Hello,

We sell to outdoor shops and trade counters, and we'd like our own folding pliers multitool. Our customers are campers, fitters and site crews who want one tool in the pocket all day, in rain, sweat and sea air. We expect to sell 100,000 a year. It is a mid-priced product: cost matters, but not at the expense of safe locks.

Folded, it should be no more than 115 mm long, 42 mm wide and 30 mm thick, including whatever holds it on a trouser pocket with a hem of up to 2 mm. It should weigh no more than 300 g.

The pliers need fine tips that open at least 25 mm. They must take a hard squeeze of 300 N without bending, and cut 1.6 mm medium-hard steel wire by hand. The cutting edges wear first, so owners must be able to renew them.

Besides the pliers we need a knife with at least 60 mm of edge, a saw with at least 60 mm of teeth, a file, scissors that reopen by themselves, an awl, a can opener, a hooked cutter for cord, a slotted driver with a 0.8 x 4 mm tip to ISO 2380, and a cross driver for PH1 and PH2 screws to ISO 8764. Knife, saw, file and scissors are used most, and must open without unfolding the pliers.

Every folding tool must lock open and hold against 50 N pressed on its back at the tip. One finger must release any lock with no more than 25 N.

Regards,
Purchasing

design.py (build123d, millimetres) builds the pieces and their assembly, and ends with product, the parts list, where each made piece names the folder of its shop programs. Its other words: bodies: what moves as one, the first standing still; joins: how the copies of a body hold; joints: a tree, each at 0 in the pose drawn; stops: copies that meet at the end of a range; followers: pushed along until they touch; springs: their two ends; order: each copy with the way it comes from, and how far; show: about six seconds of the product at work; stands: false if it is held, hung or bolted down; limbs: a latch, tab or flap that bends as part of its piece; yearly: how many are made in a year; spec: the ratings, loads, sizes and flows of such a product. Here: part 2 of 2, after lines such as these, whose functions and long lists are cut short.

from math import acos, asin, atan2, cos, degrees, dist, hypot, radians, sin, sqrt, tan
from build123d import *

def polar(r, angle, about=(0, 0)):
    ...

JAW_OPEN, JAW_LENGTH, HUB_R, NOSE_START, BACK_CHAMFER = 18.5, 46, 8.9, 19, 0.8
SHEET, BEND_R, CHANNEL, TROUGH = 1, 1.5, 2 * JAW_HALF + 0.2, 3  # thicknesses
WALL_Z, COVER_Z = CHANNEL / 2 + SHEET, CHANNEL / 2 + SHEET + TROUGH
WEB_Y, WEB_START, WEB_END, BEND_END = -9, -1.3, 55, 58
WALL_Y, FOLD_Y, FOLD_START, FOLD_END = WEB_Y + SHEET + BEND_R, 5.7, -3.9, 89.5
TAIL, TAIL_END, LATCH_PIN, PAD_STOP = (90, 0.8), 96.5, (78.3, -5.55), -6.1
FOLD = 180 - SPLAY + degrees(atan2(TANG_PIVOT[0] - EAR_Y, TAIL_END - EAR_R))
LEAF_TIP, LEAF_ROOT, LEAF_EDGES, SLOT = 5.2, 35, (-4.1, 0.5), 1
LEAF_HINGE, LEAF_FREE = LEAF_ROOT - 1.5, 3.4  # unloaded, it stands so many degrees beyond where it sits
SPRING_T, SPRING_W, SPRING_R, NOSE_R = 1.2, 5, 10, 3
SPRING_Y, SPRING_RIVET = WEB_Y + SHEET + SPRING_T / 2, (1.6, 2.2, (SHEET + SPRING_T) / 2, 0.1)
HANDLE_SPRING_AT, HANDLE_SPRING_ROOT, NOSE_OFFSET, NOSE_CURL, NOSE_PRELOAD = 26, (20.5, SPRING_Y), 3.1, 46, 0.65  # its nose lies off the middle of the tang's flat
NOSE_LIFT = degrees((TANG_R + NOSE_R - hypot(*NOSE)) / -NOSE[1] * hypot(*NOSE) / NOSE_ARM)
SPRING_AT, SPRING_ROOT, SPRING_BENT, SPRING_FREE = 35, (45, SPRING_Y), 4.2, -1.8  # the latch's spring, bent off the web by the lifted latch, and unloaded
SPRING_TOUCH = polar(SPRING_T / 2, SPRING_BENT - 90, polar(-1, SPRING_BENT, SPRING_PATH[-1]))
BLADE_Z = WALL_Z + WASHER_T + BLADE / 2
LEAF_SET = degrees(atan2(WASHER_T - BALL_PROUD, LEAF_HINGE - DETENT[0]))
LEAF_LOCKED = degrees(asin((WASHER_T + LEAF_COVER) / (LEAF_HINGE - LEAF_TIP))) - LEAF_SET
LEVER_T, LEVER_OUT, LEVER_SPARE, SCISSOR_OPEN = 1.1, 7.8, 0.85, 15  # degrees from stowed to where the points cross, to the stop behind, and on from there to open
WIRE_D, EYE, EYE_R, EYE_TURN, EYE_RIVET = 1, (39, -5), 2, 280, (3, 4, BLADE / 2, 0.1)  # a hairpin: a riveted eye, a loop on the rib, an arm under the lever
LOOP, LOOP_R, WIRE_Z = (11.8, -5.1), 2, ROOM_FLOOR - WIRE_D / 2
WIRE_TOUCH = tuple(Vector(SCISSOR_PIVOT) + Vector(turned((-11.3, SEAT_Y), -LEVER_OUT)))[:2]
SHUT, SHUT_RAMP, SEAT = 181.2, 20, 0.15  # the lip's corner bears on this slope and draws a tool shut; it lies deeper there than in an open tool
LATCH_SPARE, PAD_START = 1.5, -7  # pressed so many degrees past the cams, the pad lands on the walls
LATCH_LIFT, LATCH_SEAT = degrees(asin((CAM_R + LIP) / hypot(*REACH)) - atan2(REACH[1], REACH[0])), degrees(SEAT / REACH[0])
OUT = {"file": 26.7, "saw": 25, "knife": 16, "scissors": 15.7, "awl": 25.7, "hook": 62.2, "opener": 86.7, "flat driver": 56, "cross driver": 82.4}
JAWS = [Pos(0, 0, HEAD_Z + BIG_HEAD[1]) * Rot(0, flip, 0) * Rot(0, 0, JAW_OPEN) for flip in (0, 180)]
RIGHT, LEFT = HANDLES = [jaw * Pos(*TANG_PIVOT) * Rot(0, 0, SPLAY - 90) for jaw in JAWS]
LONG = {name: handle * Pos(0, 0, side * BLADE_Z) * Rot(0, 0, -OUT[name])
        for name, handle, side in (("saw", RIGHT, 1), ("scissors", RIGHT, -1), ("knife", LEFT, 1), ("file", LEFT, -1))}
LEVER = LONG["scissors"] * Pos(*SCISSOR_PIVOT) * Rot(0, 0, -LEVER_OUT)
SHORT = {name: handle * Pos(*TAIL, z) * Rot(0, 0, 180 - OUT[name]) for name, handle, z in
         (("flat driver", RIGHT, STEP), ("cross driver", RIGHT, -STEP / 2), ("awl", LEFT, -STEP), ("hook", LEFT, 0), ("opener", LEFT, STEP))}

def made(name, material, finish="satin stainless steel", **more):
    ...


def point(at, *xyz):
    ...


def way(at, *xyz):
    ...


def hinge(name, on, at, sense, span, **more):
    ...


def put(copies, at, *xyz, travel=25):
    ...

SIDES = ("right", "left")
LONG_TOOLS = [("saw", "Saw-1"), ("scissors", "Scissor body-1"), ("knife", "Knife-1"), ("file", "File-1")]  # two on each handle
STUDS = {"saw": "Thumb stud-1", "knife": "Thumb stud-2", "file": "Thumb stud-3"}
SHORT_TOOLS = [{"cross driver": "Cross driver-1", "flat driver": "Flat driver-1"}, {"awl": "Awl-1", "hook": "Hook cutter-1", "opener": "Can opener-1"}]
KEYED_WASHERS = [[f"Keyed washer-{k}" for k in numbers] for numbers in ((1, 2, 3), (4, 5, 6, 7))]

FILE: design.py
THREADLOCKED = [("Head screw", "Head barrel"), ("Tail screw", "Tail barrel"), ("Insert screw", "Jaw")]
STOWED = {name: (180 - SHUT) * (name in SHORT) - out for name, out in OUT.items()}
GRIPPED = {**STOWED, "jaws": 2 * JAW_OPEN}
FOLDED = {**GRIPPED, "right handle": FOLD, "left handle": FOLD}

but = lambda pose, name: {joint: value for joint, value in pose.items() if joint != name}

bodies = {"front jaw": ["Jaw-1", "Jaw rivet-1", "Cutter insert-1", "Insert screw-1"], "jaws": ["Jaw-2", "Cutter insert-2", "Insert screw-2"]}
joins = [["Jaw rivet-1", "Jaw-1", "stake"], ["Scissor rivet-1", "Scissor blade-1", "stake"], ["Thumb pad-1", "Scissor blade-1", "stake"], ["Eye rivet-1", "Scissor body-1", "stake"]]
joints = [hinge("jaws", "front jaw", JAWS[0], 1, [0, 2 * JAW_OPEN], after=STOWED, holds_by=["Jaw-1", "Jaw-2"])]
stops = [{"joint": "jaws", "at": at, "between": ["Jaw-1", "Jaw-2"]} for at in (0, 2 * JAW_OPEN)]
limbs, followers, springs = [], [], []
order = [{"put": ["Jaw-2"]}, put(["Cutter insert-2"], JAWS[1], 0, 0, -1), put(["Insert screw-2"], JAWS[1], 0, 0, -1),
         {"group": "front jaw", "steps": [{"put": ["Jaw-1"]}, put(["Cutter insert-1"], JAWS[0], 0, 0, -1), put(["Insert screw-1"], JAWS[0], 0, 0, -1)]},
         put(["@front jaw"], JAWS[0], 0, 0, 1), put(["Jaw rivet-1"], JAWS[0], 0, 0, 1)]

for k, (side, at) in enumerate(zip(SIDES, HANDLES)):
    n, grip, catch, sheet, detent = k + 1, f"{side} handle", f"{side} latch", f"Handle-{k + 1}", f"Handle spring-{k + 1}"
    balls, spacers = ([f"{name}-{2 * k + i}" for i in (1, 2)] for name in ("Detent ball", "Tail spacer"))
    washers = [f"Blade washer-{4 * k + i}" for i in (1, 2, 3, 4)]
    leaves, rivets = [f"Latch spring-{n}", detent], [f"Spring rivet-{n}", f"Spring rivet-{n + 2}"]
    bodies[grip] = [*[f"{name}-{n}" for name in ("Handle", "Latch pin", "Head barrel", "Head screw", "Tail barrel", "Tail screw")],
                    *leaves, *rivets, *balls, *spacers, *washers, *KEYED_WASHERS[k], *["Pocket clip-1"] * k]
    bodies[catch] = [f"Latch-{n}"]
    joins += [[copy, sheet, "press"] for copy in balls] + [[f"Latch pin-{n}", sheet, "stake"]] + [[*pair, "stake"] for pair in zip(rivets, leaves)]
    joins += [[f"{screw}-{n}", f"{nut}-{n}", "glue"] for screw, nut in THREADLOCKED]
    joints += [hinge(grip, ("front jaw", "jaws")[k], at, 1, [0, FOLD], after=but(FOLDED, grip), holds_by=[detent, f"Jaw-{n}"]),
               hinge(catch, grip, at * Pos(*LATCH_PIN), 1, [-LATCH_SPARE, LATCH_LIFT + LATCH_SEAT])]
    stops += [{"joint": grip, "at": 0, "between": [sheet, f"Jaw-{n}"]}, {"joint": grip, "at": FOLD, "between": [sheet, f"Handle-{2 - k}"]},
              {"joint": catch, "at": -LATCH_SPARE, "between": [f"Latch-{n}", sheet]}]
    springs += [{"copy": f"Latch spring-{n}", "from": [grip, point(at, SPRING_AT, SPRING_Y, 0)], "to": [catch, point(at, *SPRING_TOUCH, 0)]}]
    limbs += [{"name": f"{side} detent", "of": detent, "box": [[WEB_START, WEB_Y, -SPRING_W], [HANDLE_SPRING_ROOT[0], 0, SPRING_W]],
               "at": point(at, *HANDLE_SPRING_ROOT, 0), "axis": way(at, 0, 0, 1), "range": [0, NOSE_LIFT]}]
    followers += [{"joint": catch, "between": [f"Latch-{n}", *SHORT_TOOLS[k].values()], "toward": 1}, {"joint": f"{side} detent", "between": [f"{side} detent", f"Jaw-{n}"], "toward": -1}]
    pack = [{"put": KEYED_WASHERS[k][:1]}]  # stacked on a slave pin, which the barrel pushes out
    for (name, copy), shim in zip(SHORT_TOOLS[k].items(), KEYED_WASHERS[k][1:]):
        bodies[name] = [copy]
        joints += [hinge(name, grip, SHORT[name], -1, [STOWED[name], 180 - OUT[name]], after={other: STOWED[other] for other in but(SHORT_TOOLS[k], name)},
                         holds_by=[f"Latch-{n}", copy])]  # it also turns with its neighbours out, but locks only when they are shut or open
        stops += [{"joint": name, "at": end, "between": [copy, f"Latch-{n}"]} for end in (STOWED[name], 180 - OUT[name])]
        pack += [put([copy], at, 0, 0, 1), put([shim], at, 0, 0, 1)]
    steps = [{"put": [sheet]}, put(balls[:1], at, 0, 0, 1), put(balls[1:], at, 0, 0, -1), put(leaves, at, 0, 1, 0), put(rivets, at, 0, -1, 0),
             put([f"Latch-{n}"], at, 0, -1, 0), put([f"Latch pin-{n}"], at, 0, 0, 1), put(spacers, at, 1, 0, 0),
             {"group": f"{side} pack", "steps": pack}, put([f"@{side} pack"], at, 0, 1, 0)]
    steps += [{"group": "clip", "steps": [{"put": ["Tail barrel-2"]}, put(["Pocket clip-1"], at, 0, 1, 0)]}] * k
    steps += [put([("Tail barrel-1", "@clip")[k]], at, 0, 0, -1), put([f"Tail screw-{n}"], at, 0, 0, 1)]
    order += [{"group": grip, "steps": steps}, {"put": [f"@{grip}"], "path": [way(at, 0, -1.2, 0), way(at, 25, 0, 0)]}, put(washers, at, -1, 0, 0)]
    for i, ((name, copy), up) in enumerate(zip(LONG_TOOLS[2 * k:], (1, -1))):
        if name in STUDS:
            bodies[name], fitted = [copy, STUDS[name]], [put([STUDS[name]], at, 0, 0, up)]
            joins += [[STUDS[name], copy, "stake"]]
        else:
            bodies[name] = [copy, "Scissor spring-1", "Eye rivet-1"]
            fitted = [put(["Scissor spring-1"], at, 0, 0, up), put(["Eye rivet-1"], at, 0, 0, up),
                      {"group": "lever", "steps": [{"put": ["Scissor blade-1"]}, put(["Thumb pad-1"], at, 0, 0, up)]}, put(["@lever"], at, 0, 0, up), put(["Scissor rivet-1"], at, 0, 0, -up)]
        joints += [hinge(name, grip, LONG[name], -1, [-OUT[name], 180 - OUT[name]], after=but(FOLDED, name), holds_by=[sheet, copy])]
        stops += [{"joint": name, "at": end - OUT[name], "between": [copy, sheet]} for end in (0, 180)]
        low, high = sorted((up * (WALL_Z - SHEET - 0.1), up * (WALL_Z + 0.6)))
        limbs += [{"name": f"{name} lock", "of": sheet, "box": [[LEAF_TIP - 0.3, LEAF_EDGES[0] - 0.3, low], [LEAF_HINGE, LEAF_EDGES[1] + 0.3, high]],
                   "at": point(at, LEAF_HINGE, 0, up * (WALL_Z - SHEET / 2)), "axis": way(at, 0, up, 0), "range": [-LEAF_SET, LEAF_LOCKED], "with": [balls[i]],
                   "after": {**FOLDED, name: 180 - OUT[name]}}]
        order += [{"group": name, "steps": [{"put": [copy]}, *fitted]}, put([f"@{name}"], LONG[name], 1, -0.1, 0, travel=30)]
    order += [put([f"Head barrel-{n}"], at, 0, 0, -1), put([f"Head screw-{n}"], at, 0, 0, 1)]

bodies["lever"] = ["Scissor blade-1", "Thumb pad-1", "Scissor rivet-1"]
joints += [hinge("lever", "scissors", LEVER, -1, [-LEVER_OUT - LEVER_SPARE, SCISSOR_OPEN])]
stops += [{"joint": "lever", "at": at, "between": ["Scissor blade-1", "Scissor body-1"]} for at in joints[-1]["range"]]
followers += [{"joint": "lever", "between": ["Thumb pad-1", "Handle-1"], "toward": 1}]
springs += [{"copy": "Scissor spring-1", "from": ["scissors", point(LONG["scissors"], *polar(EYE_R, 0, EYE), WIRE_Z)], "to": ["lever", point(LONG["scissors"], *WIRE_TOUCH, WIRE_Z)]}]

product = {
    "name": "Folding pliers multitool",
    "yearly": 100000,
    "pieces": dict([
        *[made(name, "stainless steel 420") for name in ("Jaw", "Handle", "Saw", "Knife", "File", "Scissor body", "Scissor blade",
                                                         "Flat driver", "Cross driver", "Awl", "Hook cutter", "Can opener", "Latch spring", "Handle spring",
                                                         "Head barrel", "Head screw", "Tail barrel", "Tail screw")],
        made("Keyed washer", "stainless steel 304"),
        *[made(name, "stainless steel 304", set=True) for name in ("Jaw rivet", "Scissor rivet", "Spring rivet", "Eye rivet", "Thumb pad")],
        made("Cutter insert", "stainless steel 440C"),
        made("Latch", "stainless steel 420", "blackened steel"),
        *[made(name, "stainless steel 304", "blackened steel", set=True) for name in ("Thumb stud", "Latch pin")],
        made("Blade washer", "phosphor bronze", "bronze"),
        made("Tail spacer", "sintered stainless steel"),
        made("Pocket clip", "stainless steel 420", "polished stainless steel", flexible=True),
        made("Scissor spring", "stainless spring steel 301", flexible=True),
        ("Insert screw", {"bought": "ISO7380 M2.5x5", "finish": "stainless steel"}),
        ("Detent ball", {"bought": "BALL 1.2"}),
    ]),
    "bodies": bodies, "joins": joins, "joints": joints, "stops": stops, "limbs": limbs, "followers": followers, "order": order, "springs": springs,
    "show": [{"move": STOWED, "seconds": 1}, {"move": {"jaws": 2 * JAW_OPEN}, "seconds": 0.5}, {"move": {"jaws": 0}, "seconds": 0.4}, {"move": {"jaws": 2 * JAW_OPEN}, "seconds": 0.4},
             {"move": {"flat driver": 180 - OUT["flat driver"], "opener": 180 - OUT["opener"]}, "seconds": 0.8},
             {"move": {"right handle": FOLD, "left handle": FOLD}, "seconds": 1.3},
             {"move": {"knife": 180 - OUT["knife"], "saw": 180 - OUT["saw"]}, "seconds": 1.2},
             {"move": {"knife lock": LEAF_LOCKED, "saw lock": LEAF_LOCKED}, "seconds": 0.4}],
    "stands": False,
    "spec": {"grams": 270,
             "loads": [{"on": f"Handle-{k + 1}", "newtons": 300, "way": way(at, 0, -1, 0), "at": point(at, 70, FOLD_Y, BLADE_Z)} for k, at in enumerate(HANDLES)]},
}
